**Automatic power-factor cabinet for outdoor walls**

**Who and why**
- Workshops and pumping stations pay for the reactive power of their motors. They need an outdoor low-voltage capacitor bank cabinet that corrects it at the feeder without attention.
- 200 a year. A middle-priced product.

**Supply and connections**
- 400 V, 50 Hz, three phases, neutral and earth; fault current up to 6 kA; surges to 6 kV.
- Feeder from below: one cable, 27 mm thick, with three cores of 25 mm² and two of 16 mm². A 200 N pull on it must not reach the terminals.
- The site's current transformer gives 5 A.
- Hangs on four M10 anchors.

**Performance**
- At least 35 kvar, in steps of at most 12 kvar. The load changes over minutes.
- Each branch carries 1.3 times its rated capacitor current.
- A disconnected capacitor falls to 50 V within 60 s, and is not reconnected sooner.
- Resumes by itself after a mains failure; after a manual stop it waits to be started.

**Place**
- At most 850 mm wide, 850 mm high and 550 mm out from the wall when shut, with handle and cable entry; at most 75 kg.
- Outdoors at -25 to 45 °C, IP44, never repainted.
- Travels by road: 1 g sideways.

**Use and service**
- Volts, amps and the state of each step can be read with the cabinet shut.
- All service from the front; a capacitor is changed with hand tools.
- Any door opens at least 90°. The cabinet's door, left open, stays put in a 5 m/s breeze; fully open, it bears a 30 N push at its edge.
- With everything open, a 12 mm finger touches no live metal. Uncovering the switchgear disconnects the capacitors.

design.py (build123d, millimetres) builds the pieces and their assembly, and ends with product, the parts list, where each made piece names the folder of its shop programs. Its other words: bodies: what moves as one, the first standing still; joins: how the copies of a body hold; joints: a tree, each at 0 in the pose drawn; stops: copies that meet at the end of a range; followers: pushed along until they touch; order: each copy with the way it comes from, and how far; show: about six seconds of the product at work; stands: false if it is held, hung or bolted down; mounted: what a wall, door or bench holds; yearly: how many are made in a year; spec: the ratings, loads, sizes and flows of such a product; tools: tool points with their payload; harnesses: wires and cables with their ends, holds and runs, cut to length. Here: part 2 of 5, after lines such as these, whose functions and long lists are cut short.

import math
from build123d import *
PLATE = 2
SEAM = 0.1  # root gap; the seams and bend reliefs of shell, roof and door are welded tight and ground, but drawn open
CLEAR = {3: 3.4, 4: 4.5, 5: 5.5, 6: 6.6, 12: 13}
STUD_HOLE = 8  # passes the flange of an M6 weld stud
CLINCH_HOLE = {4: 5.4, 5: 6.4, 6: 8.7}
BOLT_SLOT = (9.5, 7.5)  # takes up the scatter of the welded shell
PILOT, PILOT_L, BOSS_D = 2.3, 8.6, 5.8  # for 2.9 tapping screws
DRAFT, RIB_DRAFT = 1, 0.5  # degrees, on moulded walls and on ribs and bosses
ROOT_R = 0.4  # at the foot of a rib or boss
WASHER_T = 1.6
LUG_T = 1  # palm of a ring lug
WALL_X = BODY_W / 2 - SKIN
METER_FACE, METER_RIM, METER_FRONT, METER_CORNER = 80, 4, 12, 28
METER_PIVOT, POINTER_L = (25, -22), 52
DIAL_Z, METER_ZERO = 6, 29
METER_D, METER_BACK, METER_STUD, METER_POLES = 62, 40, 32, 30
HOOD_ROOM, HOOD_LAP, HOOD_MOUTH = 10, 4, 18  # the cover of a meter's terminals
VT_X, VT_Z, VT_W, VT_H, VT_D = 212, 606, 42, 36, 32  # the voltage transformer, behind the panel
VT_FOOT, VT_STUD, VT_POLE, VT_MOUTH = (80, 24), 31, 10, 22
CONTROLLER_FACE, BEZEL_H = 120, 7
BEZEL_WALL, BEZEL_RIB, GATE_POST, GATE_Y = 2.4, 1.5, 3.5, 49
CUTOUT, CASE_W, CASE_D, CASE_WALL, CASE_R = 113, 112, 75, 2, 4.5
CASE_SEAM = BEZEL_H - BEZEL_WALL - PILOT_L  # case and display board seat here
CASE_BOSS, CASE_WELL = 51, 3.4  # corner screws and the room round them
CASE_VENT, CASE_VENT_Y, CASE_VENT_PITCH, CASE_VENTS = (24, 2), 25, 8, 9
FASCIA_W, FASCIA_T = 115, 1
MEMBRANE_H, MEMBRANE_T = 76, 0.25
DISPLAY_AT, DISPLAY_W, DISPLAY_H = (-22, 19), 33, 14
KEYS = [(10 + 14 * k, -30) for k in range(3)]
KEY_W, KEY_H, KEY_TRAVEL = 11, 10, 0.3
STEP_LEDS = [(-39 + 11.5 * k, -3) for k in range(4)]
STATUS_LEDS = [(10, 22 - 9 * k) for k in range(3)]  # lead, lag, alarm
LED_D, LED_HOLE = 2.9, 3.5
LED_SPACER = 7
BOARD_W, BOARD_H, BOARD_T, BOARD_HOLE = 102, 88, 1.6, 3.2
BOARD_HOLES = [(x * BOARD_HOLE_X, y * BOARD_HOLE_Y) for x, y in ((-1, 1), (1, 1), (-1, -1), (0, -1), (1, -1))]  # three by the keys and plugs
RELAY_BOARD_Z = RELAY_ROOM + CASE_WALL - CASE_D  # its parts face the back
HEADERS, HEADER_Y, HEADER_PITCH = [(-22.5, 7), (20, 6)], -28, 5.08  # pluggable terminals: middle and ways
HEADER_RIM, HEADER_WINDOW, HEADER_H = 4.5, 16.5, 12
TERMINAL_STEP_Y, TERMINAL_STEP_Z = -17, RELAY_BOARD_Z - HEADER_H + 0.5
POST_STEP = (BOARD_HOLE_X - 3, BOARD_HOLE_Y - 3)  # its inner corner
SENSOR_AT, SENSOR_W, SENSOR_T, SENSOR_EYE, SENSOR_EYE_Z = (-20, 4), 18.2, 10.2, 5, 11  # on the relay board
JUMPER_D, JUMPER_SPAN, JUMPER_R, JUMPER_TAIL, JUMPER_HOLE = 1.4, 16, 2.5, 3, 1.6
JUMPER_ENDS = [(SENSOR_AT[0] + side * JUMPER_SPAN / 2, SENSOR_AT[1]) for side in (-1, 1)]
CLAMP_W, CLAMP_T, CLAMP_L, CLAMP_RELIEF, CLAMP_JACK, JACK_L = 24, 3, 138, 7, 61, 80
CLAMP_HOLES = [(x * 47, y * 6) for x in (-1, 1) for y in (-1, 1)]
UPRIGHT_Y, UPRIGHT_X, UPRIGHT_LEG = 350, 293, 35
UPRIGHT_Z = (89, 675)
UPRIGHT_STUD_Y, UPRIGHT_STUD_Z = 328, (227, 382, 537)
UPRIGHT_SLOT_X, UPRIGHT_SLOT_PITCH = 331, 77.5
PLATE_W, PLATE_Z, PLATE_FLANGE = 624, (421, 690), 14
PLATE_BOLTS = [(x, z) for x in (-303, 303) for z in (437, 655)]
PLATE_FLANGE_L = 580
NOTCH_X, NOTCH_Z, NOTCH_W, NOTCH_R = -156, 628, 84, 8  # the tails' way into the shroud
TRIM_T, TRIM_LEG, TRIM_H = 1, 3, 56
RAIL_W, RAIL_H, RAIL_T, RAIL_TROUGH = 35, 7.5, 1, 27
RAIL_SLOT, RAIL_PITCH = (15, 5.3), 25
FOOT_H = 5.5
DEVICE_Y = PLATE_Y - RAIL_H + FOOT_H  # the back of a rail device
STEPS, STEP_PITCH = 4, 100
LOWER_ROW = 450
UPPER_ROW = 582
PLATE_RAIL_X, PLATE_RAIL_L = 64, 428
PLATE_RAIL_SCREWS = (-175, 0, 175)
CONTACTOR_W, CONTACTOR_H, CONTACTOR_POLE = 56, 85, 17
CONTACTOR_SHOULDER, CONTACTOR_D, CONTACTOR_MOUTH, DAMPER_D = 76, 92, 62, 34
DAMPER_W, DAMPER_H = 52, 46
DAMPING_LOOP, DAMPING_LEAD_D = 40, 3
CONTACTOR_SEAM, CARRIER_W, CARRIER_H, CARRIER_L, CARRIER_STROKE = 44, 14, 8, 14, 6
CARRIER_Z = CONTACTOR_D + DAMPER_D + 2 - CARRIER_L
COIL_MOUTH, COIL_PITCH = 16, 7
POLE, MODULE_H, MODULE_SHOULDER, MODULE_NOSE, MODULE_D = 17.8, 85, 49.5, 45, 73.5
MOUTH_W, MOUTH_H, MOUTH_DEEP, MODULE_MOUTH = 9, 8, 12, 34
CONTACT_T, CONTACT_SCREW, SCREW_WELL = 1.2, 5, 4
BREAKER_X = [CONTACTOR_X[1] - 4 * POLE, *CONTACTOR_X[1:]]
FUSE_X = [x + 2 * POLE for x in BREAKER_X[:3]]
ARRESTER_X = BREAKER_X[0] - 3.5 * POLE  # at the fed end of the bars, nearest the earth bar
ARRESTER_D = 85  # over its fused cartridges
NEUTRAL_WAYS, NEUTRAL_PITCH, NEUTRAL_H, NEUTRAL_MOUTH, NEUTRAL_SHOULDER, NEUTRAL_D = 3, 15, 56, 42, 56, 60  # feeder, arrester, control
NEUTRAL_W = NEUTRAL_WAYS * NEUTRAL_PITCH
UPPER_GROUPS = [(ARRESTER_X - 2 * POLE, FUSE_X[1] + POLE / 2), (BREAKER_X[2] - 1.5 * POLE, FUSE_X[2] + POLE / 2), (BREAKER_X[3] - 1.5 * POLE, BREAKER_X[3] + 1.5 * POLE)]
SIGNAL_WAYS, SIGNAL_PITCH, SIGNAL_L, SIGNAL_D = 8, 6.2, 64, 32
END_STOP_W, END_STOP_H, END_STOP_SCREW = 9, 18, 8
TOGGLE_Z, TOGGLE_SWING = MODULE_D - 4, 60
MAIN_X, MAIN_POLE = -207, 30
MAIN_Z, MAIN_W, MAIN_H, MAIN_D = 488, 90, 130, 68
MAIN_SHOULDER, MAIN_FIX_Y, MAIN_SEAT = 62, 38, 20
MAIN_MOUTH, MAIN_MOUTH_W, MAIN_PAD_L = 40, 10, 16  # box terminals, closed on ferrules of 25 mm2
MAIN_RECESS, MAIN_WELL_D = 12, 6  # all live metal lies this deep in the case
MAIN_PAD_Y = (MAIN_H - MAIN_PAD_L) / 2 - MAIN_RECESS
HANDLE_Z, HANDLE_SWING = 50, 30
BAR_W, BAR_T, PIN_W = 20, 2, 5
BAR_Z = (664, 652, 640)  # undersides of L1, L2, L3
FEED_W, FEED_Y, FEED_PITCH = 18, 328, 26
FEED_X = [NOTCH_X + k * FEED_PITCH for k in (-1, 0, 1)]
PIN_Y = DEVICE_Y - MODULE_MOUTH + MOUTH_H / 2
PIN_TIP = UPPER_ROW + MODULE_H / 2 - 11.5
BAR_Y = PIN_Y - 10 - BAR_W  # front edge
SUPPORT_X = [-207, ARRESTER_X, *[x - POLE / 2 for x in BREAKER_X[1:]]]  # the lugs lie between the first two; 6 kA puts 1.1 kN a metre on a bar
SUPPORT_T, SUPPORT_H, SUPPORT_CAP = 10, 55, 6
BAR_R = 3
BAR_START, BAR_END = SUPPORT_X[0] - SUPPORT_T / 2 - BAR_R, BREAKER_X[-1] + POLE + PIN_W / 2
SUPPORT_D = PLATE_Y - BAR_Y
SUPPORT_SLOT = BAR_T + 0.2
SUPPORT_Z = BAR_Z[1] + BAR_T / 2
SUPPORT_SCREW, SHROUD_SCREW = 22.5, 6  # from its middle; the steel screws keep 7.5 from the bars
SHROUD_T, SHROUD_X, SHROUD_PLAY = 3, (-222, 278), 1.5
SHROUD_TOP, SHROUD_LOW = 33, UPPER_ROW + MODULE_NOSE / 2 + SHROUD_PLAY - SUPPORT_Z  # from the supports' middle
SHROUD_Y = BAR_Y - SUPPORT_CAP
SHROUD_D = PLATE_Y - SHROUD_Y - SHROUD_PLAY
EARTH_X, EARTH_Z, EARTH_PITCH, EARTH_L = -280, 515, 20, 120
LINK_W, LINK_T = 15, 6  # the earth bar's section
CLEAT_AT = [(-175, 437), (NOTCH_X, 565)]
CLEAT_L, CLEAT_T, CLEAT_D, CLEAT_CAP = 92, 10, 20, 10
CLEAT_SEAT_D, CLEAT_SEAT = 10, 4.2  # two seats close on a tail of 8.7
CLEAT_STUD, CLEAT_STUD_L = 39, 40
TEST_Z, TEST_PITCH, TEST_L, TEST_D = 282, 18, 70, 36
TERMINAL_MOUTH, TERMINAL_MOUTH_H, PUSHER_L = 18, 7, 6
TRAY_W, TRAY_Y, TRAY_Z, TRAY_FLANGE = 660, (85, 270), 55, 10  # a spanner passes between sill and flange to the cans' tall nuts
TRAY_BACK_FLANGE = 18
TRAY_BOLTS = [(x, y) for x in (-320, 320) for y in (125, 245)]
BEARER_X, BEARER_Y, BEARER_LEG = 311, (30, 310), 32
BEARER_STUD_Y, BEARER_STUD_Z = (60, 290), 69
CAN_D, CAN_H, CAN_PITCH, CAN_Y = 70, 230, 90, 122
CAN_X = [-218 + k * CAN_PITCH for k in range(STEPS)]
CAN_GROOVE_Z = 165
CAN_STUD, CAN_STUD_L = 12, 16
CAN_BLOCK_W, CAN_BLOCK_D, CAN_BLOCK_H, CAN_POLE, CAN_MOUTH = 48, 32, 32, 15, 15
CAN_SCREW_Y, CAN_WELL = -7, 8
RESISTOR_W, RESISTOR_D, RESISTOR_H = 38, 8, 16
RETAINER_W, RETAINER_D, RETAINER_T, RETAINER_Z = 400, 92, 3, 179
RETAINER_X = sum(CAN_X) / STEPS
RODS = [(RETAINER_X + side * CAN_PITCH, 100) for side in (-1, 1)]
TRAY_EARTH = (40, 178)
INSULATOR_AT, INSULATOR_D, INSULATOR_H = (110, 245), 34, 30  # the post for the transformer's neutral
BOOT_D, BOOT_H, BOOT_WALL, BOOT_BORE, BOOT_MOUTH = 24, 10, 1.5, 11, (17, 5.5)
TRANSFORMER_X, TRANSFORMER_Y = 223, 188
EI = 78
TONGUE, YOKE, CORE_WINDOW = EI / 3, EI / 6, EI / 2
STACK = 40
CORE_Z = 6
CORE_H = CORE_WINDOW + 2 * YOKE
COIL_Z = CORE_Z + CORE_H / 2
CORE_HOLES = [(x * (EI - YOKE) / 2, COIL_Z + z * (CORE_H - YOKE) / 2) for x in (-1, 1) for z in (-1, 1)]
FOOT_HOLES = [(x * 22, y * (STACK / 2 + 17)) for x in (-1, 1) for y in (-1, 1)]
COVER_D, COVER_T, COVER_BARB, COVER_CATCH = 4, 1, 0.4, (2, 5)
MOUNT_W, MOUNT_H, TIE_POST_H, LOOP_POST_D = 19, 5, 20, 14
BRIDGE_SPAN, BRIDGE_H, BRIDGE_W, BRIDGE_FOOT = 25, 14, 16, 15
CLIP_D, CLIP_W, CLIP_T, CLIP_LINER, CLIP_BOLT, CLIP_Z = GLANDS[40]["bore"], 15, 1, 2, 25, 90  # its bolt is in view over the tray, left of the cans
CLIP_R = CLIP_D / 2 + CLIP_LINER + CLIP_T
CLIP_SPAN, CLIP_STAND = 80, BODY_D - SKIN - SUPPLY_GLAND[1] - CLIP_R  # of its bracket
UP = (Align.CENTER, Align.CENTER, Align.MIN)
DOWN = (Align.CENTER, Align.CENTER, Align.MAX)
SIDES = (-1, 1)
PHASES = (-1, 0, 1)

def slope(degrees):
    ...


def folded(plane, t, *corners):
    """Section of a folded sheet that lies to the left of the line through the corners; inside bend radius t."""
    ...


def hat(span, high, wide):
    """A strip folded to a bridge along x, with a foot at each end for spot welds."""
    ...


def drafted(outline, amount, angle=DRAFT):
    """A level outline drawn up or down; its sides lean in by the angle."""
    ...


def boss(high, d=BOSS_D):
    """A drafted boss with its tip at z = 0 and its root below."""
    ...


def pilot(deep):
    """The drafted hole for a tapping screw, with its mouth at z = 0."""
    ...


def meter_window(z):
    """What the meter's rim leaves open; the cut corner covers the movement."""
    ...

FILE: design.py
def make_meter_case():
    with BuildPart() as case:
        with BuildSketch():
            RectangleRounded(METER_FACE, METER_FACE, 2)
        extrude(amount=METER_FRONT)
        chamfer(case.edges().group_by(Axis.Z)[-1], 0.8)
        extrude(meter_window(DIAL_Z), METER_FRONT, mode=Mode.SUBTRACT)
        with Locations((0, 0, DIAL_Z)):
            Box(METER_FACE - 2 * METER_RIM, METER_FACE - 2 * METER_RIM, 3.5, align=UP, mode=Mode.SUBTRACT)
        Cylinder(METER_D / 2, METER_BACK, align=DOWN)
        with Locations((*METER_PIVOT, DIAL_Z)):
            Cylinder(1.05, 5, align=DOWN, mode=Mode.SUBTRACT)
        with BuildSketch(Plane.XY.offset(METER_FRONT)):  # zero screw
            with Locations((METER_ZERO, -METER_ZERO)):
                Circle(3)
                Circle(2.5, mode=Mode.SUBTRACT)
                Rectangle(5.5, 0.8, rotation=45)
        extrude(amount=-0.8, mode=Mode.SUBTRACT)
        add([make_meter_studs(), make_meter_cover()], mode=Mode.SUBTRACT)
    return case.part


def make_meter_studs():
    """Two M4 fixing studs and two M4 terminals"""
    with BuildPart() as studs:
        with Locations(*[(side * METER_STUD, side * METER_STUD, 0) for side in SIDES], *[(side * METER_POLES / 2, 0, -METER_BACK) for side in SIDES]):
            Cylinder(4 / 2, 9, align=DOWN)
            Cone(4 / 2, 3, 4, align=UP)  # moulded into the case
    return studs.part


def make_meter_cover():
    """Snaps into a groove of the case and keeps fingers off the terminals; the wires leave below"""
    r, rim, floor = METER_D / 2, HOOD_LAP - METER_BACK, -METER_BACK - HOOD_ROOM
    barb = rim - COVER_CATCH[0]
    with BuildPart() as cover:
        with BuildSketch(Plane.XZ) as section:
            Polygon((0, floor - COVER_T), (r + COVER_T, floor - COVER_T), (r + COVER_T, rim), (r, rim), (r - COVER_BARB, barb), (r, barb), (r, floor), (0, floor), align=None)
            fillet(section.vertices().group_by(Axis.Y)[0].sort_by(Axis.X)[-1], COVER_T)
        revolve(axis=Axis.Z)
        split(bisect_by=Plane.XZ.offset(HOOD_MOUTH), keep=Keep.BOTTOM)
    return cover.part


def make_meter_dial():
    with BuildPart() as dial:
        extrude(meter_window(DIAL_Z), 0.8)
        with BuildSketch(Plane.XY.offset(DIAL_Z + 0.8)):
            with Locations(METER_PIVOT):
                with PolarLocations(POINTER_L - 1.5, 21, 90, 90, endpoint=True):
                    Rectangle(3, 0.5)
                with PolarLocations(POINTER_L - 3, 5, 90, 90, endpoint=True):
                    Rectangle(6, 0.9)
        extrude(amount=-0.3, mode=Mode.SUBTRACT)
    return dial.part


def make_meter_glass():
    with BuildPart() as glass:
        extrude(meter_window(METER_FRONT - 2), 1.5)
    return glass.part


def make_meter_pointer():
    with BuildPart() as pointer:
        with BuildSketch(Plane.XY.offset(DIAL_Z + 1.8)):
            Circle(2.5)
            Polygon((0, 1.4), (-POINTER_L, 0.5), (-POINTER_L, -0.5), (0, -1.4), align=None)
        extrude(amount=0.5)
        with Locations((0, 0, DIAL_Z - 5)):
            Cylinder(1, 8.4, align=UP)
    return pointer.part


def make_voltage_transformer():
    """Gives the controller the voltage from L2 to L3 and feeds nothing else; its four screw terminals open downward"""
    with BuildPart() as transformer:
        with BuildSketch():
            RectangleRounded(*VT_FOOT, 4)
            with GridLocations(2 * VT_STUD, 0, 2, 1):
                Circle(STUD_HOLE / 2, mode=Mode.SUBTRACT)
        extrude(amount=PLATE)
        with BuildSketch():
            with Locations((0, -MOUTH_DEEP / 2)):
                RectangleRounded(VT_W, VT_H + MOUTH_DEEP, 2)
        extrude(amount=VT_D)
        chamfer(transformer.edges().group_by(Axis.Z)[-1], 0.8)
        with Locations((0, -(VT_H + MOUTH_DEEP) / 2)), GridLocations(VT_POLE, 0, 4, 1):
            with Locations((0, 0, VT_MOUTH)):
                Box(5.5, MOUTH_DEEP, 6, mode=Mode.SUBTRACT)
            with Locations((0, 0, VT_D)):
                Hole(CONTACT_SCREW / 2, SCREW_WELL)
    return transformer.part


# ---------------------------------------------------------------- controller


def face_openings(display_lap):
    """Display window, key holes and light holes; the window is smaller by the lap all round."""
    with BuildSketch() as openings:
        with Locations(DISPLAY_AT):
            Rectangle(DISPLAY_W - 2 * display_lap, DISPLAY_H - 2 * display_lap)
        with Locations(*KEYS):
            RectangleRounded(KEY_W + 0.6, KEY_H + 0.6, 1.3)
        with Locations(*STEP_LEDS, *STATUS_LEDS):
            Circle(LED_HOLE / 2)
    return openings.sketch


def make_controller_bezel():
    """The skirt bears on the panel and the rib locates in its cut-out; nine bosses take the case and the display board."""
    floor = Plane.XY.offset(BEZEL_H - BEZEL_WALL)
    bosses = [*BOARD_HOLES, *[(x * CASE_BOSS, y * CASE_BOSS) for x in SIDES for y in SIDES]]
    with BuildSketch(floor) as rib:
        Rectangle(CASE_W, CASE_W)
        chamfer(rib.vertices(), CASE_W - 2 * CASE_BOSS - 1)
    with BuildSketch(floor) as inside:
        offset(rib.sketch_local, -BEZEL_RIB)
    with BuildPart() as bezel:
        with BuildSketch():
            RectangleRounded(CONTROLLER_FACE, CONTROLLER_FACE, 3)
        extrude(amount=BEZEL_H, taper=DRAFT)
        fillet(bezel.edges().group_by(Axis.Z)[-1], 2)
        with BuildSketch():
            RectangleRounded(CONTROLLER_FACE - 2 * CASE_WALL, CONTROLLER_FACE - 2 * CASE_WALL, 1)
        extrude(amount=BEZEL_H - BEZEL_WALL, taper=DRAFT, mode=Mode.SUBTRACT)
        fillet(bezel.edges(Select.LAST).group_by(Axis.Z)[-1], 0.6)
        add(drafted(rib.sketch, -PILOT_L))
        add(drafted(inside.sketch, -PILOT_L, -DRAFT), mode=Mode.SUBTRACT)
        with Locations(*[(x, y, CASE_SEAM) for x, y in bosses]):
            add(boss(PILOT_L), rotation=(180, 0, 0))
        with Locations((0, GATE_Y, CASE_SEAM)):  # takes the gate, clear of the board
            add(boss(PILOT_L, GATE_POST), rotation=(180, 0, 0))
        roots = bezel.edges().filter_by(lambda edge: floor.contains(edge.center()) and max(map(abs, edge.center())) < CUTOUT / 2)
        fillet(roots, ROOT_R)
        with Locations(*[(x, y, CASE_SEAM) for x, y in bosses]):
            add(pilot(PILOT_L), rotation=(180, 0, 0), mode=Mode.SUBTRACT)
        extrude(face_openings(1), BEZEL_H, mode=Mode.SUBTRACT)
    return bezel.part


def case_body(inset):
    """The outside of the case, or the room in it: a well at each corner for a screw, a step for the plugs, and two level with it for the upper posts."""
    well = CASE_W - 2 * (CASE_BOSS - CASE_WELL - inset)
    with BuildSketch(Plane.XY.offset(CASE_SEAM)) as outline:
        Rectangle(CASE_W - 2 * inset, CASE_W - 2 * inset)
        with GridLocations(CASE_W, CASE_W, 2, 2):
            RectangleRounded(well, well, CASE_WELL + inset, mode=Mode.SUBTRACT)
        fillet([v for axis in (Axis.X, Axis.Y) for end in (0, -1) for v in outline.vertices().group_by(axis)[end]], CASE_R - inset)
    with BuildSketch(Plane.XY.offset(-CASE_D)) as corner:
        with Locations((POST_STEP[0] - inset, POST_STEP[1] - inset)):
            RectangleRounded(CASE_W / 2, CASE_W / 2, CASE_WALL + inset, align=Align.MIN)
    notch = drafted(corner.sketch, TERMINAL_STEP_Z + CASE_D + inset)
    with BuildPart() as body:
        add(drafted(outline.sketch, inset - CASE_D - CASE_SEAM))
        fillet(body.edges().group_by(Axis.Z)[0], 1.5 * CASE_WALL - inset)
        with BuildSketch(Plane.YZ) as step:
            with Locations((TERMINAL_STEP_Y + inset, TERMINAL_STEP_Z + inset)):
                Polygon((0, 0), (-CASE_W, 0), (-CASE_W, -CASE_D), (slope(DRAFT) * CASE_D, -CASE_D), align=None)
            fillet(step.vertices().group_by(Axis.Y)[-1].sort_by(Axis.X)[-1], CASE_WALL / 2 + inset)
        extrude(amount=CASE_W, both=True, mode=Mode.SUBTRACT)
        add([notch, notch.mirror(Plane.YZ)], mode=Mode.SUBTRACT)
    return body.part


def make_controller_case():
    """A cup that carries the relay board on five posts; its headers look out through the step"""
    post = RELAY_BOARD_Z - TERMINAL_STEP_Z - CASE_WALL
    with BuildSketch(Plane.XY.offset(CASE_SEAM)) as ears:
        RectangleRounded(CASE_W, CASE_W, CASE_R)
    with BuildPart() as case:
        add(case_body(0))
        add(drafted(ears.sketch, -CASE_WALL))
        add(case_body(CASE_WALL), mode=Mode.SUBTRACT)
        with Locations(*[(x, y, RELAY_BOARD_Z) for x, y in BOARD_HOLES]):
            add(boss(post))
            add(pilot(post), mode=Mode.SUBTRACT)
        with Locations(*[(x, y, PILOT_L - CASE_D) for x, y in CLAMP_HOLES]):  # for the clamp
            add(boss(PILOT_L))
            add(pilot(PILOT_L), mode=Mode.SUBTRACT)
        fillet(case.edges().filter_by(GeomType.CIRCLE).filter_by(lambda edge: edge.is_closed and edge.radius > BOSS_D / 2 + 0.01), ROOT_R)
        with BuildSketch():
            with GridLocations(2 * CASE_BOSS, 2 * CASE_BOSS, 2, 2):
                Circle(CLEAR[3] / 2)
            for x, ways in HEADERS:
                with Locations((x, HEADER_Y)):
                    RectangleRounded(ways * HEADER_PITCH + HEADER_RIM, HEADER_WINDOW, 1)
            with Locations((0, CASE_VENT_Y)), GridLocations(CASE_VENT_PITCH, 0, CASE_VENTS, 1):
                SlotOverall(*CASE_VENT, rotation=90)
        extrude(amount=-CASE_D, mode=Mode.SUBTRACT)
    return case.part


def make_controller_fascia():
    with BuildPart() as fascia:
        with BuildSketch():
            RectangleRounded(FASCIA_W, FASCIA_W, 1.5)
        extrude(amount=FASCIA_T)
        extrude(face_openings(-0.2), FASCIA_T, mode=Mode.SUBTRACT)
    return fascia.part


def make_key_membrane():
    """Wear film round the keys and lights."""
    with BuildPart() as membrane:
        with BuildSketch():
            Rectangle(FASCIA_W, MEMBRANE_H)
        extrude(amount=MEMBRANE_T)
        extrude(face_openings(0.5), MEMBRANE_T, mode=Mode.SUBTRACT)
    return membrane.part


def make_display_filter():
    with BuildPart() as pane:
        Box(DISPLAY_W, DISPLAY_H, FASCIA_T, align=UP)
    return pane.part


def bare_board(holes):
    with BuildPart() as board:
        with BuildSketch():
            RectangleRounded(BOARD_W, BOARD_H, 2)
            with Locations(*holes):
                Circle(BOARD_HOLE / 2, mode=Mode.SUBTRACT)
        extrude(amount=BOARD_T)
    return board.part


def make_display_board():
    """Processor, three-digit display, seven lights and three keys; its program must latch a stop within 1 ms, and wait 60 s after a start and before it closes a step again"""
    return bare_board(BOARD_HOLES)


def make_relay_board():
    """Supply, voltage and current inputs, four step relays and the alarm relay; it is fitted turned over"""
    with BuildPart() as board:
        add(bare_board([(x, -y) for x, y in BOARD_HOLES]))
        with Locations(*JUMPER_ENDS):
            Hole(JUMPER_HOLE / 2)
    return board.part


def make_current_sensor():
    """A potted ring transformer of 1000 turns"""
    with BuildPart() as sensor:
        with BuildSketch(Plane.YZ):
            Rectangle(SENSOR_W, SENSOR_EYE_Z, align=(Align.CENTER, Align.MIN))
            with Locations((0, SENSOR_EYE_Z)):
                Circle(SENSOR_W / 2)
                Circle(SENSOR_EYE / 2, mode=Mode.SUBTRACT)
        extrude(amount=SENSOR_T / 2, both=True)
    return sensor.part


def make_current_link():
    """The sensor's one primary turn: 1.5 mm2 of wire that close the 5 A loop on the board"""
    x = JUMPER_SPAN / 2
    with BuildPart() as link:
        with BuildLine(Plane.XZ):
            FilletPolyline((-x, -JUMPER_TAIL), (-x, SENSOR_EYE_Z), (x, SENSOR_EYE_Z), (x, -JUMPER_TAIL), radius=JUMPER_R)
        with BuildSketch(Plane((-x, 0, -JUMPER_TAIL))):
            Circle(JUMPER_D / 2)
        sweep()
    return link.part


def make_led():
    """A 3 mm lamp on its spacer."""
    with BuildPart() as led:
        Cylinder(LED_D / 2, LED_SPACER + 5.3, align=UP)
        fillet(led.edges().sort_by(Axis.Z)[-1], 1.4)
        Cylinder(4 / 2, LED_SPACER + 1, align=UP)
    return led.part


def make_key_switch():
    with BuildPart() as switch:
        Box(12, 12, 4, align=UP)
        with Locations((0, 0, 4)):
            Cylinder(3.55, 2 + KEY_TRAVEL, align=DOWN, mode=Mode.SUBTRACT)
    return switch.part


def make_key_cap():
    top = BEZEL_H + FASCIA_T + 1.5 - CASE_SEAM
    with BuildPart() as cap:
        with BuildSketch(Plane.XY.offset(top)):
            RectangleRounded(KEY_W, KEY_H, 1)
        extrude(amount=-7)
        chamfer(cap.edges().group_by(Axis.Z)[-1], 0.4)
        with Locations((0, 0, 2)):
            Cylinder(3.5, top - 7, align=UP)
    return cap.part


def make_controller_clamp():
    """A strap across the back of the case; a long screw at each end bears on the panel, at 0.15 N m, and draws the bezel tight"""
    with BuildPart() as clamp:
        with BuildSketch():
            RectangleRounded(CLAMP_L, CLAMP_W, 5)
            Circle(CLAMP_RELIEF / 2, mode=Mode.SUBTRACT)  # over the stub of the case's gate
            with Locations(*CLAMP_HOLES):
                Circle(CLEAR[3] / 2, mode=Mode.SUBTRACT)
            with GridLocations(2 * CLAMP_JACK, 0, 2, 1):
                Circle(CLINCH_HOLE[4] / 2, mode=Mode.SUBTRACT)
        extrude(amount=-CLAMP_T)
    return clamp.part


# ---------------------------------------------------------------- uprights, plate and switchgear


def make_right_upright():
    low, high = UPRIGHT_Z
    face = Plane.XZ.offset(-UPRIGHT_Y)
    with BuildPart() as upright:
        extrude(folded(Plane.XY.offset(low), PLATE, (WALL_X, UPRIGHT_Y - UPRIGHT_LEG), (WALL_X, UPRIGHT_Y + PLATE), (UPRIGHT_X, UPRIGHT_Y + PLATE)), high - low)
        with BuildSketch(face):
            with Locations(*[at for at in PLATE_BOLTS if at[0] > 0]):
                Circle(CLINCH_HOLE[6] / 2)
            with Locations((UPRIGHT_SLOT_X, (low + high) / 2)), GridLocations(0, UPRIGHT_SLOT_PITCH, 1, 7):
                SlotOverall(16, 7)
        extrude(amount=-PLATE, mode=Mode.SUBTRACT)
        with BuildSketch(Plane.YZ.offset(WALL_X)):
            with Locations(*[(UPRIGHT_STUD_Y, z) for z in UPRIGHT_STUD_Z]):
                Circle(STUD_HOLE / 2)
        extrude(amount=-PLATE, mode=Mode.SUBTRACT)
    return upright.part


def make_left_upright():
    with BuildPart() as upright:
        mirror(make_right_upright(), about=Plane.YZ)
    return upright.part


MAIN_FIXINGS = [(MAIN_X + x * MAIN_POLE / 2, MAIN_Z + z * MAIN_FIX_Y) for x in SIDES for z in SIDES]
SUPPORT_FIXINGS = [(x, SUPPORT_Z + side * SUPPORT_SCREW) for x in SUPPORT_X for side in SIDES]
RAIL_FIXINGS = [(PLATE_RAIL_X + x, z) for z in (LOWER_ROW, UPPER_ROW) for x in PLATE_RAIL_SCREWS]
CLEAT_FIXINGS = [(x + side * CLEAT_STUD, z) for x, z in CLEAT_AT for side in SIDES]
EARTH_FIXINGS = [(EARTH_X, EARTH_Z + k * EARTH_PITCH) for k in (-1.5, 1.5)]
EARTH_WAYS = [(EARTH_X, EARTH_Z + k * EARTH_PITCH) for k in (-2.5, 0.5, -0.5, 2.5)]  # supply, control, body, arrester


def make_mounting_plate():
    """Hidden by the inner panel; the three tails pass through its notch"""
    low, high = PLATE_Z
    with BuildPart() as plate:
        extrude(folded(Plane.YZ, PLATE, (PLATE_FLANGE, high), (0, high), (0, low), (PLATE_FLANGE, low)), PLATE_FLANGE_L / 2, both=True)
        with BuildSketch(Plane.XZ):
            with Locations((0, (low + high) / 2)):
                RectangleRounded(PLATE_W, high - low - 6 * PLATE, 3)
        extrude(amount=-PLATE)
        with BuildSketch(Plane.XZ):
            with Locations((NOTCH_X, high)):
                RectangleRounded(NOTCH_W, 2 * (high - NOTCH_Z), NOTCH_R)
            for d, places in ((4, MAIN_FIXINGS + SUPPORT_FIXINGS), (5, RAIL_FIXINGS), (6, EARTH_FIXINGS)):
                with Locations(*places):
                    Circle(CLINCH_HOLE[d] / 2)
            with Locations(*CLEAT_FIXINGS):  # for flush clinch studs
                Circle(4 / 2)
            with Locations(*EARTH_WAYS):
                Circle(STUD_HOLE / 2)
            with Locations(*PLATE_BOLTS):
                SlotOverall(*BOLT_SLOT)
        extrude(amount=-PLATE_FLANGE, mode=Mode.SUBTRACT)
    return plate.part


def notch_outline(outset):
    with BuildSketch() as outline:
        with Locations((0, TRIM_H)):
            RectangleRounded(NOTCH_W + 2 * outset, 2 * (TRIM_H + outset), NOTCH_R + outset)
    return outline.sketch


def make_edge_trim():
    """U-section strip round the notch of the mounting plate"""
    with BuildPart() as trim:
        extrude(notch_outline(TRIM_LEG) - notch_outline(-TRIM_T), PLATE / 2 + TRIM_T, both=True)
        extrude(notch_outline(TRIM_LEG) - notch_outline(0), PLATE / 2, both=True, mode=Mode.SUBTRACT)
        split(bisect_by=Plane.XZ.offset(-TRIM_H))
    return trim.part


def cleat_half(high):
    """Glass-epoxy bar with a seat for each tail"""
    with BuildPart() as half:
        Box(CLEAT_L, CLEAT_T, high, align=UP)
        with BuildSketch(Plane.XZ):
            with Locations((0, high - CLEAT_SEAT + CLEAT_SEAT_D / 2)), GridLocations(FEED_PITCH, 0, len(PHASES), 1):
                Circle(CLEAT_SEAT_D / 2)
        extrude(amount=CLEAT_T, both=True, mode=Mode.SUBTRACT)
        with GridLocations(2 * CLEAT_STUD, 0, 2, 1):
            Hole(CLEAR[4] / 2)
    return half.part


def make_cleat_base():
    return cleat_half(CLEAT_D)


def make_cleat_cap():
    return cleat_half(CLEAT_CAP)


def make_rail(length):
    """Top-hat rail 35 x 7.5 to IEC 60715."""
    with BuildPart() as rail:
        Box(length, RAIL_TROUGH, RAIL_H, align=UP)
        with Locations((0, 0, RAIL_H)):
            Box(length, RAIL_W, RAIL_T, align=DOWN)
            Box(length, RAIL_TROUGH - 2 * RAIL_T, RAIL_H - RAIL_T, align=DOWN, mode=Mode.SUBTRACT)
        with BuildSketch():
            with GridLocations(RAIL_PITCH, 0, round(length / RAIL_PITCH), 1):
                SlotOverall(*RAIL_SLOT)
        extrude(amount=RAIL_T, mode=Mode.SUBTRACT)
    return rail.part


def rail_device(w, h, shoulder, nose, depth):
    """A stepped housing on a foot for the 35 mm rail, which runs along x."""
    with BuildPart() as housing:
        Box(w, h, shoulder, align=UP)
        Box(w, nose, depth, align=UP)
        chamfer(housing.edges().filter_by(Axis.X).group_by(Axis.Z)[-1], 1)
        Box(w, RAIL_W - 3, FOOT_H, align=UP, mode=Mode.SUBTRACT)
        with Locations((0, 0, FOOT_H)):
            Box(w, RAIL_W + 0.2, RAIL_T + 0.2, align=DOWN, mode=Mode.SUBTRACT)
    return housing.part


def terminal_ways(ways, pitch, h, mouth_z, shoulder):
    """The wire mouths at both ends of a rail device, and the wells of their screws."""
    with BuildPart() as rooms:
        with Locations((0, 0, mouth_z)), GridLocations(pitch, h - MOUTH_DEEP, ways, 2):
            Box(MOUTH_W, MOUTH_DEEP, MOUTH_H)
        with Locations((0, 0, shoulder)), GridLocations(pitch, h - MOUTH_DEEP, ways, 2):
            Cylinder(0.4 * MOUTH_W, SCREW_WELL, align=DOWN)
    return rooms.part


def push_in_ways(ways, pitch, h, shoulder, wide, tiers=(TERMINAL_MOUTH,)):
    """One ferrule is pushed into each mouth by hand, and a spring holds it; the button above it sets it free"""
    with BuildPart() as rooms:
        with Locations(*[(0, 0, z) for z in tiers]), GridLocations(pitch, h - MOUTH_DEEP, ways, 2):
            Box(wide, MOUTH_DEEP, TERMINAL_MOUTH_H)
        with BuildSketch(Plane.XY.offset(shoulder)):
            with GridLocations(pitch, h - MOUTH_DEEP, ways, 2):
                Rectangle(wide - 0.6, PUSHER_L)
                Rectangle(wide - 1.4, PUSHER_L - 0.8, mode=Mode.SUBTRACT)
        extrude(amount=-2)
    return rooms.part


def screw_terminals(ways, pitch, mouth_z, well, *rows):
    """In each mouth a screw presses a pin or wire on a copper tongue; a row is its place and the height that it clamps"""
    floor = mouth_z - MOUTH_H / 2
    with BuildPart() as terminals:
        for y, clamped in rows:
            with Locations((0, y)), GridLocations(pitch, 0, ways, 1):
                with Locations((0, 0, floor)):
                    Box(MOUTH_W, MOUTH_DEEP - 3, CONTACT_T, align=DOWN)
                with Locations((0, 0, well)):
                    Cylinder(CONTACT_SCREW / 2, well - floor - clamped, align=DOWN)
                    Cylinder(0.4 * MOUTH_W - 0.2, 2.5, align=UP)
                with Locations((0, 0, well + 2.5)):
                    Box(MOUTH_W, 1, 2.5, mode=Mode.SUBTRACT)
    return terminals.part


def make_module_terminals(poles, above=BAR_T):
    """Wires enter below, and as a rule the comb's pins above."""
    y = (MODULE_H - MOUTH_DEEP) / 2
    return screw_terminals(poles, POLE, MODULE_MOUTH, MODULE_SHOULDER - SCREW_WELL, (y, above), (-y, MOUTH_H))


def modular_device(poles, depth=MODULE_D):
    with BuildPart() as device:
        add(rail_device(poles * POLE, MODULE_H, MODULE_SHOULDER, MODULE_NOSE, depth))
        add(terminal_ways(poles, POLE, MODULE_H, MODULE_MOUTH, MODULE_SHOULDER), mode=Mode.SUBTRACT)
        add(make_module_terminals(poles), mode=Mode.SUBTRACT)
        if poles > 1:
            with Locations((0, 0, depth)), GridLocations(POLE, 0, poles - 1, 1):
                Box(0.5, MODULE_NOSE, 1, mode=Mode.SUBTRACT)
    return device.part


def make_step_breaker():
    with BuildPart() as breaker:
        add(modular_device(3))
        with Locations((0, 0, TOGGLE_Z)):
            Box(2.5 * POLE + 0.4, 16, 12, mode=Mode.SUBTRACT)
            Cylinder(1.55, 2.8 * POLE, rotation=(0, 90, 0), mode=Mode.SUBTRACT)
    return breaker.part


def make_step_breaker_toggle():
    with BuildPart() as toggle:
        with BuildSketch(Plane.YZ):
            Circle(5)
            RectangleRounded(4, 15, 1.5, align=(Align.CENTER, Align.MIN))
        extrude(amount=1.25 * POLE, both=True)
        Cylinder(1.5, 2.8 * POLE - 0.2, rotation=(0, 90, 0))
    return toggle.part


def make_fuse_holder():
    with BuildPart() as holder:
        add(modular_device(1))
        with Locations((0, 14, MODULE_D)):  # grip of the carrier
            Box(POLE - 4, 6, 4, align=UP)
    return holder.part


def make_surge_arrester_terminals():
    """Three phases above; below, the earth and three linked clamps for the neutral"""
    y, well = (MODULE_H - MOUTH_DEEP) / 2, MODULE_SHOULDER - SCREW_WELL
    with BuildPart() as terminals:
        add(screw_terminals(4, POLE, MODULE_MOUTH, well, (-y, MOUTH_H)))
        with Locations((POLE / 2, 0)):
            add(screw_terminals(3, POLE, MODULE_MOUTH, well, (y, BAR_T)))
        with Locations((POLE / 2, -y, MODULE_MOUTH - MOUTH_H / 2)):
            Box(2 * POLE, PIN_W, CONTACT_T, align=DOWN)
    return terminals.part


def make_surge_arrester():
    """A spark gap from neutral to earth, then a varistor from each phase to neutral, each behind its own back-up fuse"""
    with BuildPart() as arrester:
        add(modular_device(4, ARRESTER_D))
        with Locations((-1.5 * POLE, MODULE_H / 2)):  # the spark gap has no upper terminal
            Box(POLE, MOUTH_DEEP, MODULE_SHOULDER, align=(Align.CENTER, Align.MAX, Align.MIN))
        add(make_surge_arrester_terminals(), mode=Mode.SUBTRACT)
        with Locations((0, 10, ARRESTER_D)), GridLocations(POLE, 0, 4, 1):  # state windows
            Box(9, 5, 1, mode=Mode.SUBTRACT)
    return arrester.part


def make_neutral_block_terminals():
    """One copper bridge joins all six clamps"""
    y = (NEUTRAL_H - MOUTH_DEEP) / 2
    with BuildPart() as terminals:
        add(screw_terminals(NEUTRAL_WAYS, NEUTRAL_PITCH, NEUTRAL_MOUTH, NEUTRAL_SHOULDER - SCREW_WELL, (y, MOUTH_H), (-y, MOUTH_H)))
        with Locations((0, 0, NEUTRAL_MOUTH - MOUTH_H / 2)):
            Box(NEUTRAL_W - NEUTRAL_PITCH + MOUTH_W, 2 * y, CONTACT_T, align=DOWN)
    return terminals.part


def make_neutral_block():
    """Finger-safe screw terminals, worked from the front"""
    with BuildPart() as block:
        add(rail_device(NEUTRAL_W, NEUTRAL_H, NEUTRAL_SHOULDER, NEUTRAL_H / 2, NEUTRAL_D))
        add(terminal_ways(NEUTRAL_WAYS, NEUTRAL_PITCH, NEUTRAL_H, NEUTRAL_MOUTH, NEUTRAL_SHOULDER), mode=Mode.SUBTRACT)
        add(make_neutral_block_terminals(), mode=Mode.SUBTRACT)
    return block.part


def make_contactor_terminals():
    rows = [(end * (CONTACTOR_H - MOUTH_DEEP) / 2, MOUTH_H) for end in SIDES]
    return screw_terminals(3, CONTACTOR_POLE, CONTACTOR_MOUTH, CONTACTOR_SHOULDER - SCREW_WELL, *rows)


def make_contactor():
    """Capacitor-duty contactor with the early-make block on its front."""
    with BuildPart() as contactor:
        add(rail_device(CONTACTOR_W, CONTACTOR_H, CONTACTOR_SHOULDER, 51, CONTACTOR_D))
        add(terminal_ways(3, CONTACTOR_POLE, CONTACTOR_H, CONTACTOR_MOUTH, CONTACTOR_SHOULDER), mode=Mode.SUBTRACT)
        with Locations((0, CONTACTOR_H / 2, COIL_MOUTH)), GridLocations(COIL_PITCH, 0, 4, 1):  # A1, A2, 13, 14
            Box(5.5, 2 * MOUTH_DEEP, 6, mode=Mode.SUBTRACT)
        with BuildSketch(Plane.XY.offset(CONTACTOR_D)):
            RectangleRounded(DAMPER_W, DAMPER_H, 2)
        extrude(amount=DAMPER_D)
        with Locations((0, 0, CONTACTOR_D + DAMPER_D)), GridLocations(CONTACTOR_POLE, 34, 3, 2):
            Cylinder(3, 4, align=DOWN, mode=Mode.SUBTRACT)
        with Locations((0, 0, CARRIER_Z - CARRIER_STROKE)):
            Box(CARRIER_W + 0.4, CARRIER_H + 0.4, DAMPER_D, align=UP, mode=Mode.SUBTRACT)
        with BuildSketch(Plane.XY.offset(CONTACTOR_SEAM)):  # between the magnet's housing and the contacts'
            Rectangle(CONTACTOR_W, CONTACTOR_H)
            offset(amount=-0.6, mode=Mode.SUBTRACT)
        extrude(amount=0.6, mode=Mode.SUBTRACT)
        add(make_contactor_terminals(), mode=Mode.SUBTRACT)
    return contactor.part


def make_contact_carrier():
    """The end of the armature's carrier; it sinks in when the step is on"""
    with BuildPart() as carrier:
        Box(CARRIER_W, CARRIER_H, CARRIER_L, align=UP)
        chamfer(carrier.edges().group_by(Axis.Z)[-1], 0.6)
    return carrier.part


def make_damping_leads():
    """Six sleeved resistance wires loop from the early-make block to the main terminals, beside their screws."""
    front, back, end = CONTACTOR_D + DAMPER_D - 10, CONTACTOR_SHOULDER - 4, CONTACTOR_H / 2
    turn = end + DAMPING_LOOP - (front - back) / 2
    with BuildPart() as lead:
        with BuildLine(Plane.YZ):
            Line((DAMPER_H / 2, front), (turn, front))
            CenterArc((turn, (front + back) / 2), (front - back) / 2, -90, 180)
            Line((turn, back), (end, back))
        with BuildSketch(Plane((0, DAMPER_H / 2, front), z_dir=(0, 1, 0))):
            Circle(DAMPING_LEAD_D / 2)
        sweep()
    with BuildPart() as leads:
        with GridLocations(CONTACTOR_POLE, 0, 3, 1), PolarLocations(MOUTH_W / 2 + 1, 2):
            add(lead.part)
    return leads.part


def make_end_stop():
    with BuildPart() as stop:
        add(rail_device(END_STOP_W, 44, 12, 30, END_STOP_H))
        with Locations((0, END_STOP_SCREW)):
            Hole(4 / 2)  # M4; the screw's tip bears on the rail
    return stop.part


def make_rail_terminals(ways, tiers=(TERMINAL_MOUTH,)):
    """Push-in feed-through terminals of 4 mm2, latched side by side."""
    with BuildPart() as block:
        add(rail_device(ways * SIGNAL_PITCH, SIGNAL_L, SIGNAL_D - 4, SIGNAL_L / 2, SIGNAL_D))
        add(push_in_ways(ways, SIGNAL_PITCH, SIGNAL_L, SIGNAL_D - 4, 4.8, tiers), mode=Mode.SUBTRACT)
        if ways > 1:
            with Locations((0, 0, SIGNAL_D)), GridLocations(SIGNAL_PITCH, 0, ways - 1, 1):
                Box(0.5, SIGNAL_L, 12, mode=Mode.SUBTRACT)
    return block.part


def make_earth_terminal_foot():
    """The metal between both clamps grips the lips of the rail"""
    with BuildPart() as foot:
        add(rail_device(SIGNAL_PITCH / 2, SIGNAL_L - 2 * MOUTH_DEEP, TERMINAL_MOUTH + 2, SIGNAL_L / 4, TERMINAL_MOUTH + 4))
    return foot.part


def make_earth_terminal():
    with BuildPart() as block:
        add(make_rail_terminals(1))
        add(make_earth_terminal_foot(), mode=Mode.SUBTRACT)
    return block.part


def make_test_terminals():
    """Three push-in terminals with barriers, at which the current transformer is shorted and tested."""
    with BuildPart() as block:
        add(rail_device(3 * TEST_PITCH, TEST_L, TEST_D - 4, 16, TEST_D))
        add(push_in_ways(3, TEST_PITCH, TEST_L, TEST_D - 4, 7), mode=Mode.SUBTRACT)
        with Locations((0, 0, TEST_D - 4)), GridLocations(TEST_PITCH - 0.5, 0, 4, 1):
            Box(1.5, TEST_L, 8, align=UP)
    return block.part


def make_test_plugs():
    with BuildPart() as plugs:
        with Locations((0, 0, TEST_D - 4)), GridLocations(TEST_PITCH - 0.5, 34, 3, 2):
            Cylinder(6, 18, align=UP)
        chamfer(plugs.edges().group_by(Axis.Z)[-1], 1.5)
    return plugs.part

def make_main_breaker():
    """Moulded-case breaker with finger-safe box terminals"""
    with BuildPart() as case:
        Box(MAIN_W, MAIN_H, MAIN_SHOULDER, align=UP)
        Box(MAIN_W, 56, MAIN_D, align=UP)
        with Locations((0, 0, MAIN_MOUTH)), GridLocations(MAIN_POLE, MAIN_H, 3, 2):
            Box(MAIN_MOUTH_W, 2 * (MAIN_RECESS + MAIN_PAD_L), MOUTH_H, mode=Mode.SUBTRACT)
        with Locations((0, 0, MAIN_SHOULDER)), GridLocations(MAIN_POLE, 2 * MAIN_PAD_Y, 3, 2):
            Hole(MAIN_WELL_D / 2, MAIN_SHOULDER - MAIN_MOUTH)
        add(make_main_breaker_pads(), mode=Mode.SUBTRACT)
        with Locations((0, 0, MAIN_D)), GridLocations(MAIN_POLE, 2 * MAIN_FIX_Y, 2, 2):
            CounterBoreHole(CLEAR[4] / 2, 4.75, MAIN_D - MAIN_SEAT)
        with Locations((0, 0, HANDLE_Z - 7)):
            Box(14.4, 22, MAIN_D, align=UP, mode=Mode.SUBTRACT)
        with Locations((0, 0, HANDLE_Z)):
            Cylinder(2.05, 22, rotation=(0, 90, 0), mode=Mode.SUBTRACT)
    return case.part


def make_main_breaker_pads():
    """In each mouth a socket screw presses the ferrule on a pad"""
    head = MAIN_SHOULDER - MAIN_RECESS
    with BuildPart() as pads:
        with GridLocations(MAIN_POLE, 2 * MAIN_PAD_Y, 3, 2):
            with Locations((0, 0, MAIN_MOUTH - MOUTH_H / 2)):
                Box(MAIN_MOUTH_W, MAIN_PAD_L, 4, align=DOWN)
            with Locations((0, 0, head)):
                Cylinder(8 / 2, head - MAIN_MOUTH - MOUTH_H / 2, align=DOWN)
        with BuildSketch(Plane.XY.offset(head)):
            with GridLocations(MAIN_POLE, 2 * MAIN_PAD_Y, 3, 2):
                RegularPolygon(4 / 2, 6, major_radius=False)
        extrude(amount=-3, mode=Mode.SUBTRACT)
    return pads.part


def make_main_breaker_handle():
    with BuildPart() as handle:
        with BuildSketch(Plane.YZ):
            Circle(6)
            RectangleRounded(10, 38, 3, align=(Align.CENTER, Align.MIN))
        extrude(amount=7, both=True)
        Cylinder(2, 21.8, rotation=(0, 90, 0))
    return handle.part


def make_busbar(phase):
    """A comb: its pins enter the step breakers, one fuse holder and the arrester; the flat tab takes the lug"""
    pins = sorted([x + (phase - 1) * POLE for x in (*BREAKER_X, ARRESTER_X + POLE / 2)] + [FUSE_X[phase]])
    with BuildPart() as bar:
        with BuildSketch() as outline:
            with Locations((BAR_START, 0)):
                Rectangle(BAR_END - BAR_START, BAR_W, align=Align.MIN)
            with Locations((FEED_X[phase], 0)):
                Rectangle(FEED_W, FEED_Y - BAR_Y + FEED_W / 2, align=(Align.CENTER, Align.MIN))
            fillet(outline.vertices().sort_by_distance((BAR_END, BAR_W))[1:], BAR_R)
            with Locations((FEED_X[phase], FEED_Y - BAR_Y)):
                Circle(CLINCH_HOLE[6] / 2, mode=Mode.SUBTRACT)
        extrude(amount=BAR_T)
        for x in pins:
            y = PIN_Y - BAR_T - BAR_Y
            extrude(folded(Plane.YZ.offset(x), BAR_T, (BAR_W, 0), (y, 0), (y, PIN_TIP - BAR_Z[phase])), PIN_W / 2, both=True)
    return bar.part


def make_busbar_support():
    """Glass-epoxy block with a slot for each bar. It is screwed from the front, so that the combs lift out when a device is changed"""
    with BuildPart() as support:
        Box(SUPPORT_T, SUPPORT_H, SUPPORT_D, align=UP)
        with Locations(*[(0, z + SUPPORT_SLOT / 2 - SUPPORT_Z, SUPPORT_D) for z in BAR_Z]):
            Box(SUPPORT_T, SUPPORT_SLOT, BAR_W, align=DOWN, mode=Mode.SUBTRACT)
        with GridLocations(0, 2 * SUPPORT_SCREW, 1, 2):
            Hole(CLEAR[4] / 2)
    return support.part


def make_support_cap():
    with BuildPart() as cap:
        Box(SUPPORT_T, SUPPORT_H, SUPPORT_CAP, align=UP)
        with GridLocations(0, 2 * SUPPORT_SCREW, 1, 2):
            Hole(CLEAR[4] / 2)
        with Locations((0, SHROUD_SCREW)):
            Hole(4 / 2)  # M4
    return cap.part


def make_busbar_shroud():
    """A clear box that shuts the bars in against the mounting plate; its floor fits round the rail devices"""
    t, (left, right) = SHROUD_T, SHROUD_X
    with BuildPart() as shroud:
        section = (SHROUD_TOP + t, -SHROUD_D), (SHROUD_TOP + t, t), (SHROUD_LOW, t), (SHROUD_LOW, -SHROUD_D)
        extrude(folded(Plane.YZ.offset(left + t), t, *section), right - left - 2 * t)
        ends = (right + t, -SHROUD_D), (right + t, t), (left - t, t), (left - t, -SHROUD_D)
        extrude(folded(Plane.XZ.offset(t + SHROUD_PLAY - SHROUD_TOP), t, *ends), SHROUD_TOP - SHROUD_LOW - 3 * t - 2 * SHROUD_PLAY)
        for first, last in UPPER_GROUPS:
            with Locations(((first + last) / 2, SHROUD_LOW, SHROUD_Y + SHROUD_PLAY + MODULE_SHOULDER - DEVICE_Y)):
                Box(last - first + 2 * SHROUD_PLAY, 2 * t, SHROUD_D, align=DOWN, mode=Mode.SUBTRACT)
        with Locations(*[(x, z - SUPPORT_Z) for x, z in SUPPORT_FIXINGS]):
            Hole(9 / 2)  # round the heads of the supports' screws
        with Locations(*[(x, SHROUD_SCREW) for x in SUPPORT_X]):
            Hole(CLEAR[5] / 2)  # M4, with room to expand
    return shroud.part


def make_earth_bar():
    """Tinned, and bolted flat on the mounting plate under conical washers"""
    with BuildPart() as bar:
        with BuildSketch():
            Rectangle(LINK_W, EARTH_L)
            with Locations(*[(0, z - EARTH_Z) for x, z in EARTH_FIXINGS]):
                Circle(CLEAR[6] / 2, mode=Mode.SUBTRACT)
            with Locations(*[(0, z - EARTH_Z) for x, z in EARTH_WAYS]):
                Circle(6 / 2, mode=Mode.SUBTRACT)  # M6
        extrude(amount=LINK_T)
    return bar.part


def make_insulator():
    with BuildPart() as post:
        Cylinder(0.42 * INSULATOR_D, INSULATOR_H, align=UP)
        with BuildSketch(Plane.XY.offset(INSULATOR_H / 2)):
            RegularPolygon(INSULATOR_D / 2, 8)
        extrude(amount=INSULATOR_H / 4, both=True)
        with Locations((0, 0, 0), (0, 0, INSULATOR_H)):
            Cylinder(6 / 2, 22, mode=Mode.SUBTRACT)  # M6 inserts
    return post.part


def make_post_boot():
    """Pushed over the corners of the bolt's head, it keeps fingers off the lugs"""
    wide, high = BOOT_MOUTH
    with BuildPart() as boot:
        Cylinder(BOOT_D / 2, BOOT_H, align=UP)
        fillet(boot.edges().sort_by(Axis.Z)[-1], 3)
        Cylinder(BOOT_D / 2 - BOOT_WALL, 2 * LUG_T + WASHER_T, align=UP, mode=Mode.SUBTRACT)
        Cylinder(BOOT_BORE / 2, BOOT_H - BOOT_WALL, align=UP, mode=Mode.SUBTRACT)
        with Locations((BOOT_BORE / 2 + BOOT_WALL, 0)):
            Box(BOOT_D, wide, high, align=(Align.MIN, Align.CENTER, Align.MIN), mode=Mode.SUBTRACT)
    return boot.part


def make_tie_mount(high):
    """Self-adhesive base with a bridge for a cable tie"""
    with BuildPart() as mount:
        Box(MOUNT_W, MOUNT_W, 1.5, align=UP)
        Box(9, 7, high, align=UP)
        with Locations((0, 0, high - 1.3)):
            Box(5.5, 7, 2, align=DOWN, mode=Mode.SUBTRACT)
    return mount.part


def make_loop_post():
    """Screwed on a weld stud, it takes the pull of the loop at the panel's hinge"""
    with BuildPart() as post:
        Cylinder(LOOP_POST_D / 2, TIE_POST_H, align=UP)
        Cylinder(STUD_HOLE / 2, 1.5, align=UP, mode=Mode.SUBTRACT)
        Cylinder(6 / 2, 14, align=UP, mode=Mode.SUBTRACT)  # M6
        with Locations((0, 0, TIE_POST_H - 2)):
            Box(5.5, LOOP_POST_D, 2, align=DOWN, mode=Mode.SUBTRACT)
    return post.part


def make_tie_bridge():
    """Carries the supply's cores on the left wall, in reach from the door"""
    return hat(BRIDGE_SPAN, BRIDGE_H, BRIDGE_W)


def make_cable_bracket():
    """Brings the clip into line with the supply gland"""
    with BuildPart() as bracket:
        add(hat(CLIP_SPAN, CLIP_STAND, 2 * CLIP_W))
        with Locations((CLIP_BOLT, 0)):
            Hole(CLINCH_HOLE[6] / 2)
    return bracket.part


def make_cable_clip():
    """P-clip to DIN 3016; its bolt draws the band tight round the feeder"""
    with BuildPart() as band:
        with BuildSketch(Plane.XZ):
            Rectangle(CLIP_BOLT + CLIP_W / 2, 2 * CLIP_T, align=Align.MIN)
            with Locations((0, CLIP_R)):
                Circle(CLIP_R)
                Circle(CLIP_R - CLIP_T, mode=Mode.SUBTRACT)
            with Locations((0, CLIP_T)):  # between its two legs
                Rectangle(2 * CLIP_BOLT, SEAM, align=Align.MIN, mode=Mode.SUBTRACT)
        extrude(amount=CLIP_W / 2, both=True)
        fillet(band.edges().filter_by(Axis.Z).group_by(Axis.X)[-1], 0.4 * CLIP_W)
        with Locations((CLIP_BOLT, 0)):
            Hole(CLEAR[6] / 2)
    return band.part


def make_cable_clip_liner():
    with BuildPart() as liner:
        with BuildSketch(Plane.XZ):
            with Locations((0, CLIP_R)):
                Circle(CLIP_R - CLIP_T)
                Circle(CLIP_D / 2, mode=Mode.SUBTRACT)
        extrude(amount=CLIP_W / 2 + 1.2, both=True)
    return liner.part


# ---------------------------------------------------------------- tray and capacitors


def make_right_bearer():
    z = TRAY_Z - 2 * PLATE
    front, back = BEARER_Y
    with BuildPart() as bearer:
        extrude(folded(Plane.XZ.offset(-back), PLATE, (BEARER_X, z), (WALL_X, z), (WALL_X, z + BEARER_LEG)), back - front)
        with Locations(*[(x, y, z) for x, y in TRAY_BOLTS if x > 0]):
            Hole(CLINCH_HOLE[6] / 2)
        with Locations(*[Location((WALL_X, y, BEARER_STUD_Z), (0, 90, 0)) for y in BEARER_STUD_Y]):
            Hole(STUD_HOLE / 2)
    return bearer.part


def make_left_bearer():
    with BuildPart() as bearer:
        mirror(make_right_bearer(), about=Plane.YZ)
    return bearer.part


TRANSFORMER_FIXINGS = [(TRANSFORMER_X + x, TRANSFORMER_Y + y) for x, y in FOOT_HOLES]


def make_tray():
    front, back = TRAY_Y
    with BuildPart() as tray:
        extrude(folded(Plane.YZ, PLATE, (back, -TRAY_BACK_FLANGE), (back, 0), (front, 0), (front, -TRAY_FLANGE)), BEARER_X - 2, both=True)
        with BuildSketch():  # the ends lie on the bearers
            with Locations((0, (front + back) / 2)):
                RectangleRounded(TRAY_W, back - front - 6 * PLATE, 3)
        extrude(amount=-PLATE)
        with BuildSketch():
            with Locations(*[(x, CAN_Y) for x in CAN_X]):  # seats for the M12 studs
                Circle(CLEAR[CAN_STUD] / 2)
            with Locations(*RODS, INSULATOR_AT):
                Circle(CLEAR[6] / 2)
            with Locations(*TRAY_BOLTS):
                SlotOverall(*BOLT_SLOT)
            with Locations(*TRANSFORMER_FIXINGS):
                Circle(CLINCH_HOLE[4] / 2)
            with Locations(TRAY_EARTH):
                Circle(CLINCH_HOLE[6] / 2)
        extrude(amount=-PLATE, mode=Mode.SUBTRACT)
    return tray.part


def make_capacitor_can():
    """Three windings in delta; the folded groove opens at overpressure and tears their leads."""
    r = CAN_D / 2
    with BuildPart() as can:
        with BuildSketch(Plane.XZ) as profile:
            Polygon((0, 0), (r, 0), (r, CAN_H + 2), (r - 2, CAN_H + 2), (r - 2, CAN_H), (0, CAN_H), align=None)
            fillet(profile.vertices().sort_by_distance((r, 0))[0], 3)
            fillet(profile.vertices().group_by(Axis.Y)[-1], 0.8)
            with Locations((r, CAN_GROOVE_Z)):
                SlotOverall(4, 1, mode=Mode.SUBTRACT)
        revolve(axis=Axis.Z)
        Cylinder(CAN_STUD / 2, CAN_STUD_L, align=DOWN)
    return can.part


def make_capacitor_clamps():
    return screw_terminals(3, CAN_POLE, CAN_MOUTH, CAN_BLOCK_H - CAN_WELL, (CAN_SCREW_Y, MOUTH_H))


def make_discharge_resistor():
    """A ceramic module behind the terminals: 3 x 330 kohm drain the step to 50 V in 53 s"""
    with BuildPart() as resistor:
        with BuildSketch(Plane.XZ.offset(-CAN_BLOCK_D / 2)):
            with Locations((0, CAN_MOUTH)):
                RectangleRounded(RESISTOR_W, RESISTOR_H, 2)
        extrude(amount=-RESISTOR_D)
        with BuildSketch(Plane.XZ.offset(-CAN_BLOCK_D / 2)):  # its blades reach the tongues
            with Locations((0, CAN_MOUTH - (MOUTH_H + CONTACT_T) / 2)), GridLocations(CAN_POLE, 0, 3, 1):
                Rectangle(PIN_W, CONTACT_T)
        extrude(amount=CAN_BLOCK_D / 2 - CAN_SCREW_Y - (MOUTH_DEEP - 3) / 2)
    return resistor.part


def make_capacitor_terminal():
    """Finger-safe three-way block."""
    with BuildPart() as block:
        Box(CAN_BLOCK_W, CAN_BLOCK_D, CAN_BLOCK_H, align=UP)
        chamfer(block.edges().filter_by(Axis.X).group_by(Axis.Z)[-1], 5)
        with Locations((0, -CAN_BLOCK_D / 2, CAN_MOUTH)), GridLocations(CAN_POLE, 0, 3, 1):
            Box(MOUTH_W, 2 * MOUTH_DEEP, MOUTH_H, mode=Mode.SUBTRACT)
        with Locations((0, CAN_SCREW_Y, CAN_BLOCK_H)), GridLocations(CAN_POLE, 0, 3, 1):
            Cylinder(4, CAN_WELL, align=DOWN, mode=Mode.SUBTRACT)
        with Locations((0, 0, CAN_BLOCK_H)), GridLocations(CAN_POLE, 0, 2, 1):
            Box(1.5, CAN_BLOCK_D, 12, mode=Mode.SUBTRACT)
        add([make_capacitor_clamps(), make_discharge_resistor()], mode=Mode.SUBTRACT)
    return block.part


def make_retainer():
    with BuildPart() as retainer:
        with BuildSketch():
            RectangleRounded(RETAINER_W, RETAINER_D, 2)
            with GridLocations(CAN_PITCH, 0, STEPS, 1):
                Circle(CAN_D / 2 + 0.75, mode=Mode.SUBTRACT)
            with Locations(*[(x - RETAINER_X, y - CAN_Y) for x, y in RODS]):
                Circle(CLEAR[6] / 2, mode=Mode.SUBTRACT)
        extrude(amount=RETAINER_T)
    return retainer.part


# ---------------------------------------------------------------- control transformer


def core_outline(low, high):
    """The laminations between two heights."""
    with BuildSketch(Plane.XZ) as outline:
        with Locations((0, low)):
            Rectangle(EI, high - low, align=(Align.CENTER, Align.MIN))
        with Locations((0, COIL_Z)), GridLocations(TONGUE + YOKE, 0, 2, 1):
            Rectangle(YOKE, CORE_WINDOW, mode=Mode.SUBTRACT)
        with Locations(*CORE_HOLES):
            Circle(CLEAR[4] / 2, mode=Mode.SUBTRACT)
    return outline.sketch


def make_core_e_stack():
    with BuildPart() as stack:
        extrude(core_outline(CORE_Z, CORE_Z + CORE_H - YOKE), STACK / 2, both=True)
    return stack.part


def make_core_i_stack():
    """Stock E and I stampings are stacked into the bobbin from both ends in turn; they are drawn as two blocks"""
    with BuildPart() as stack:
        extrude(core_outline(CORE_Z + CORE_H - YOKE, CORE_Z + CORE_H), STACK / 2, both=True)
    return stack.part
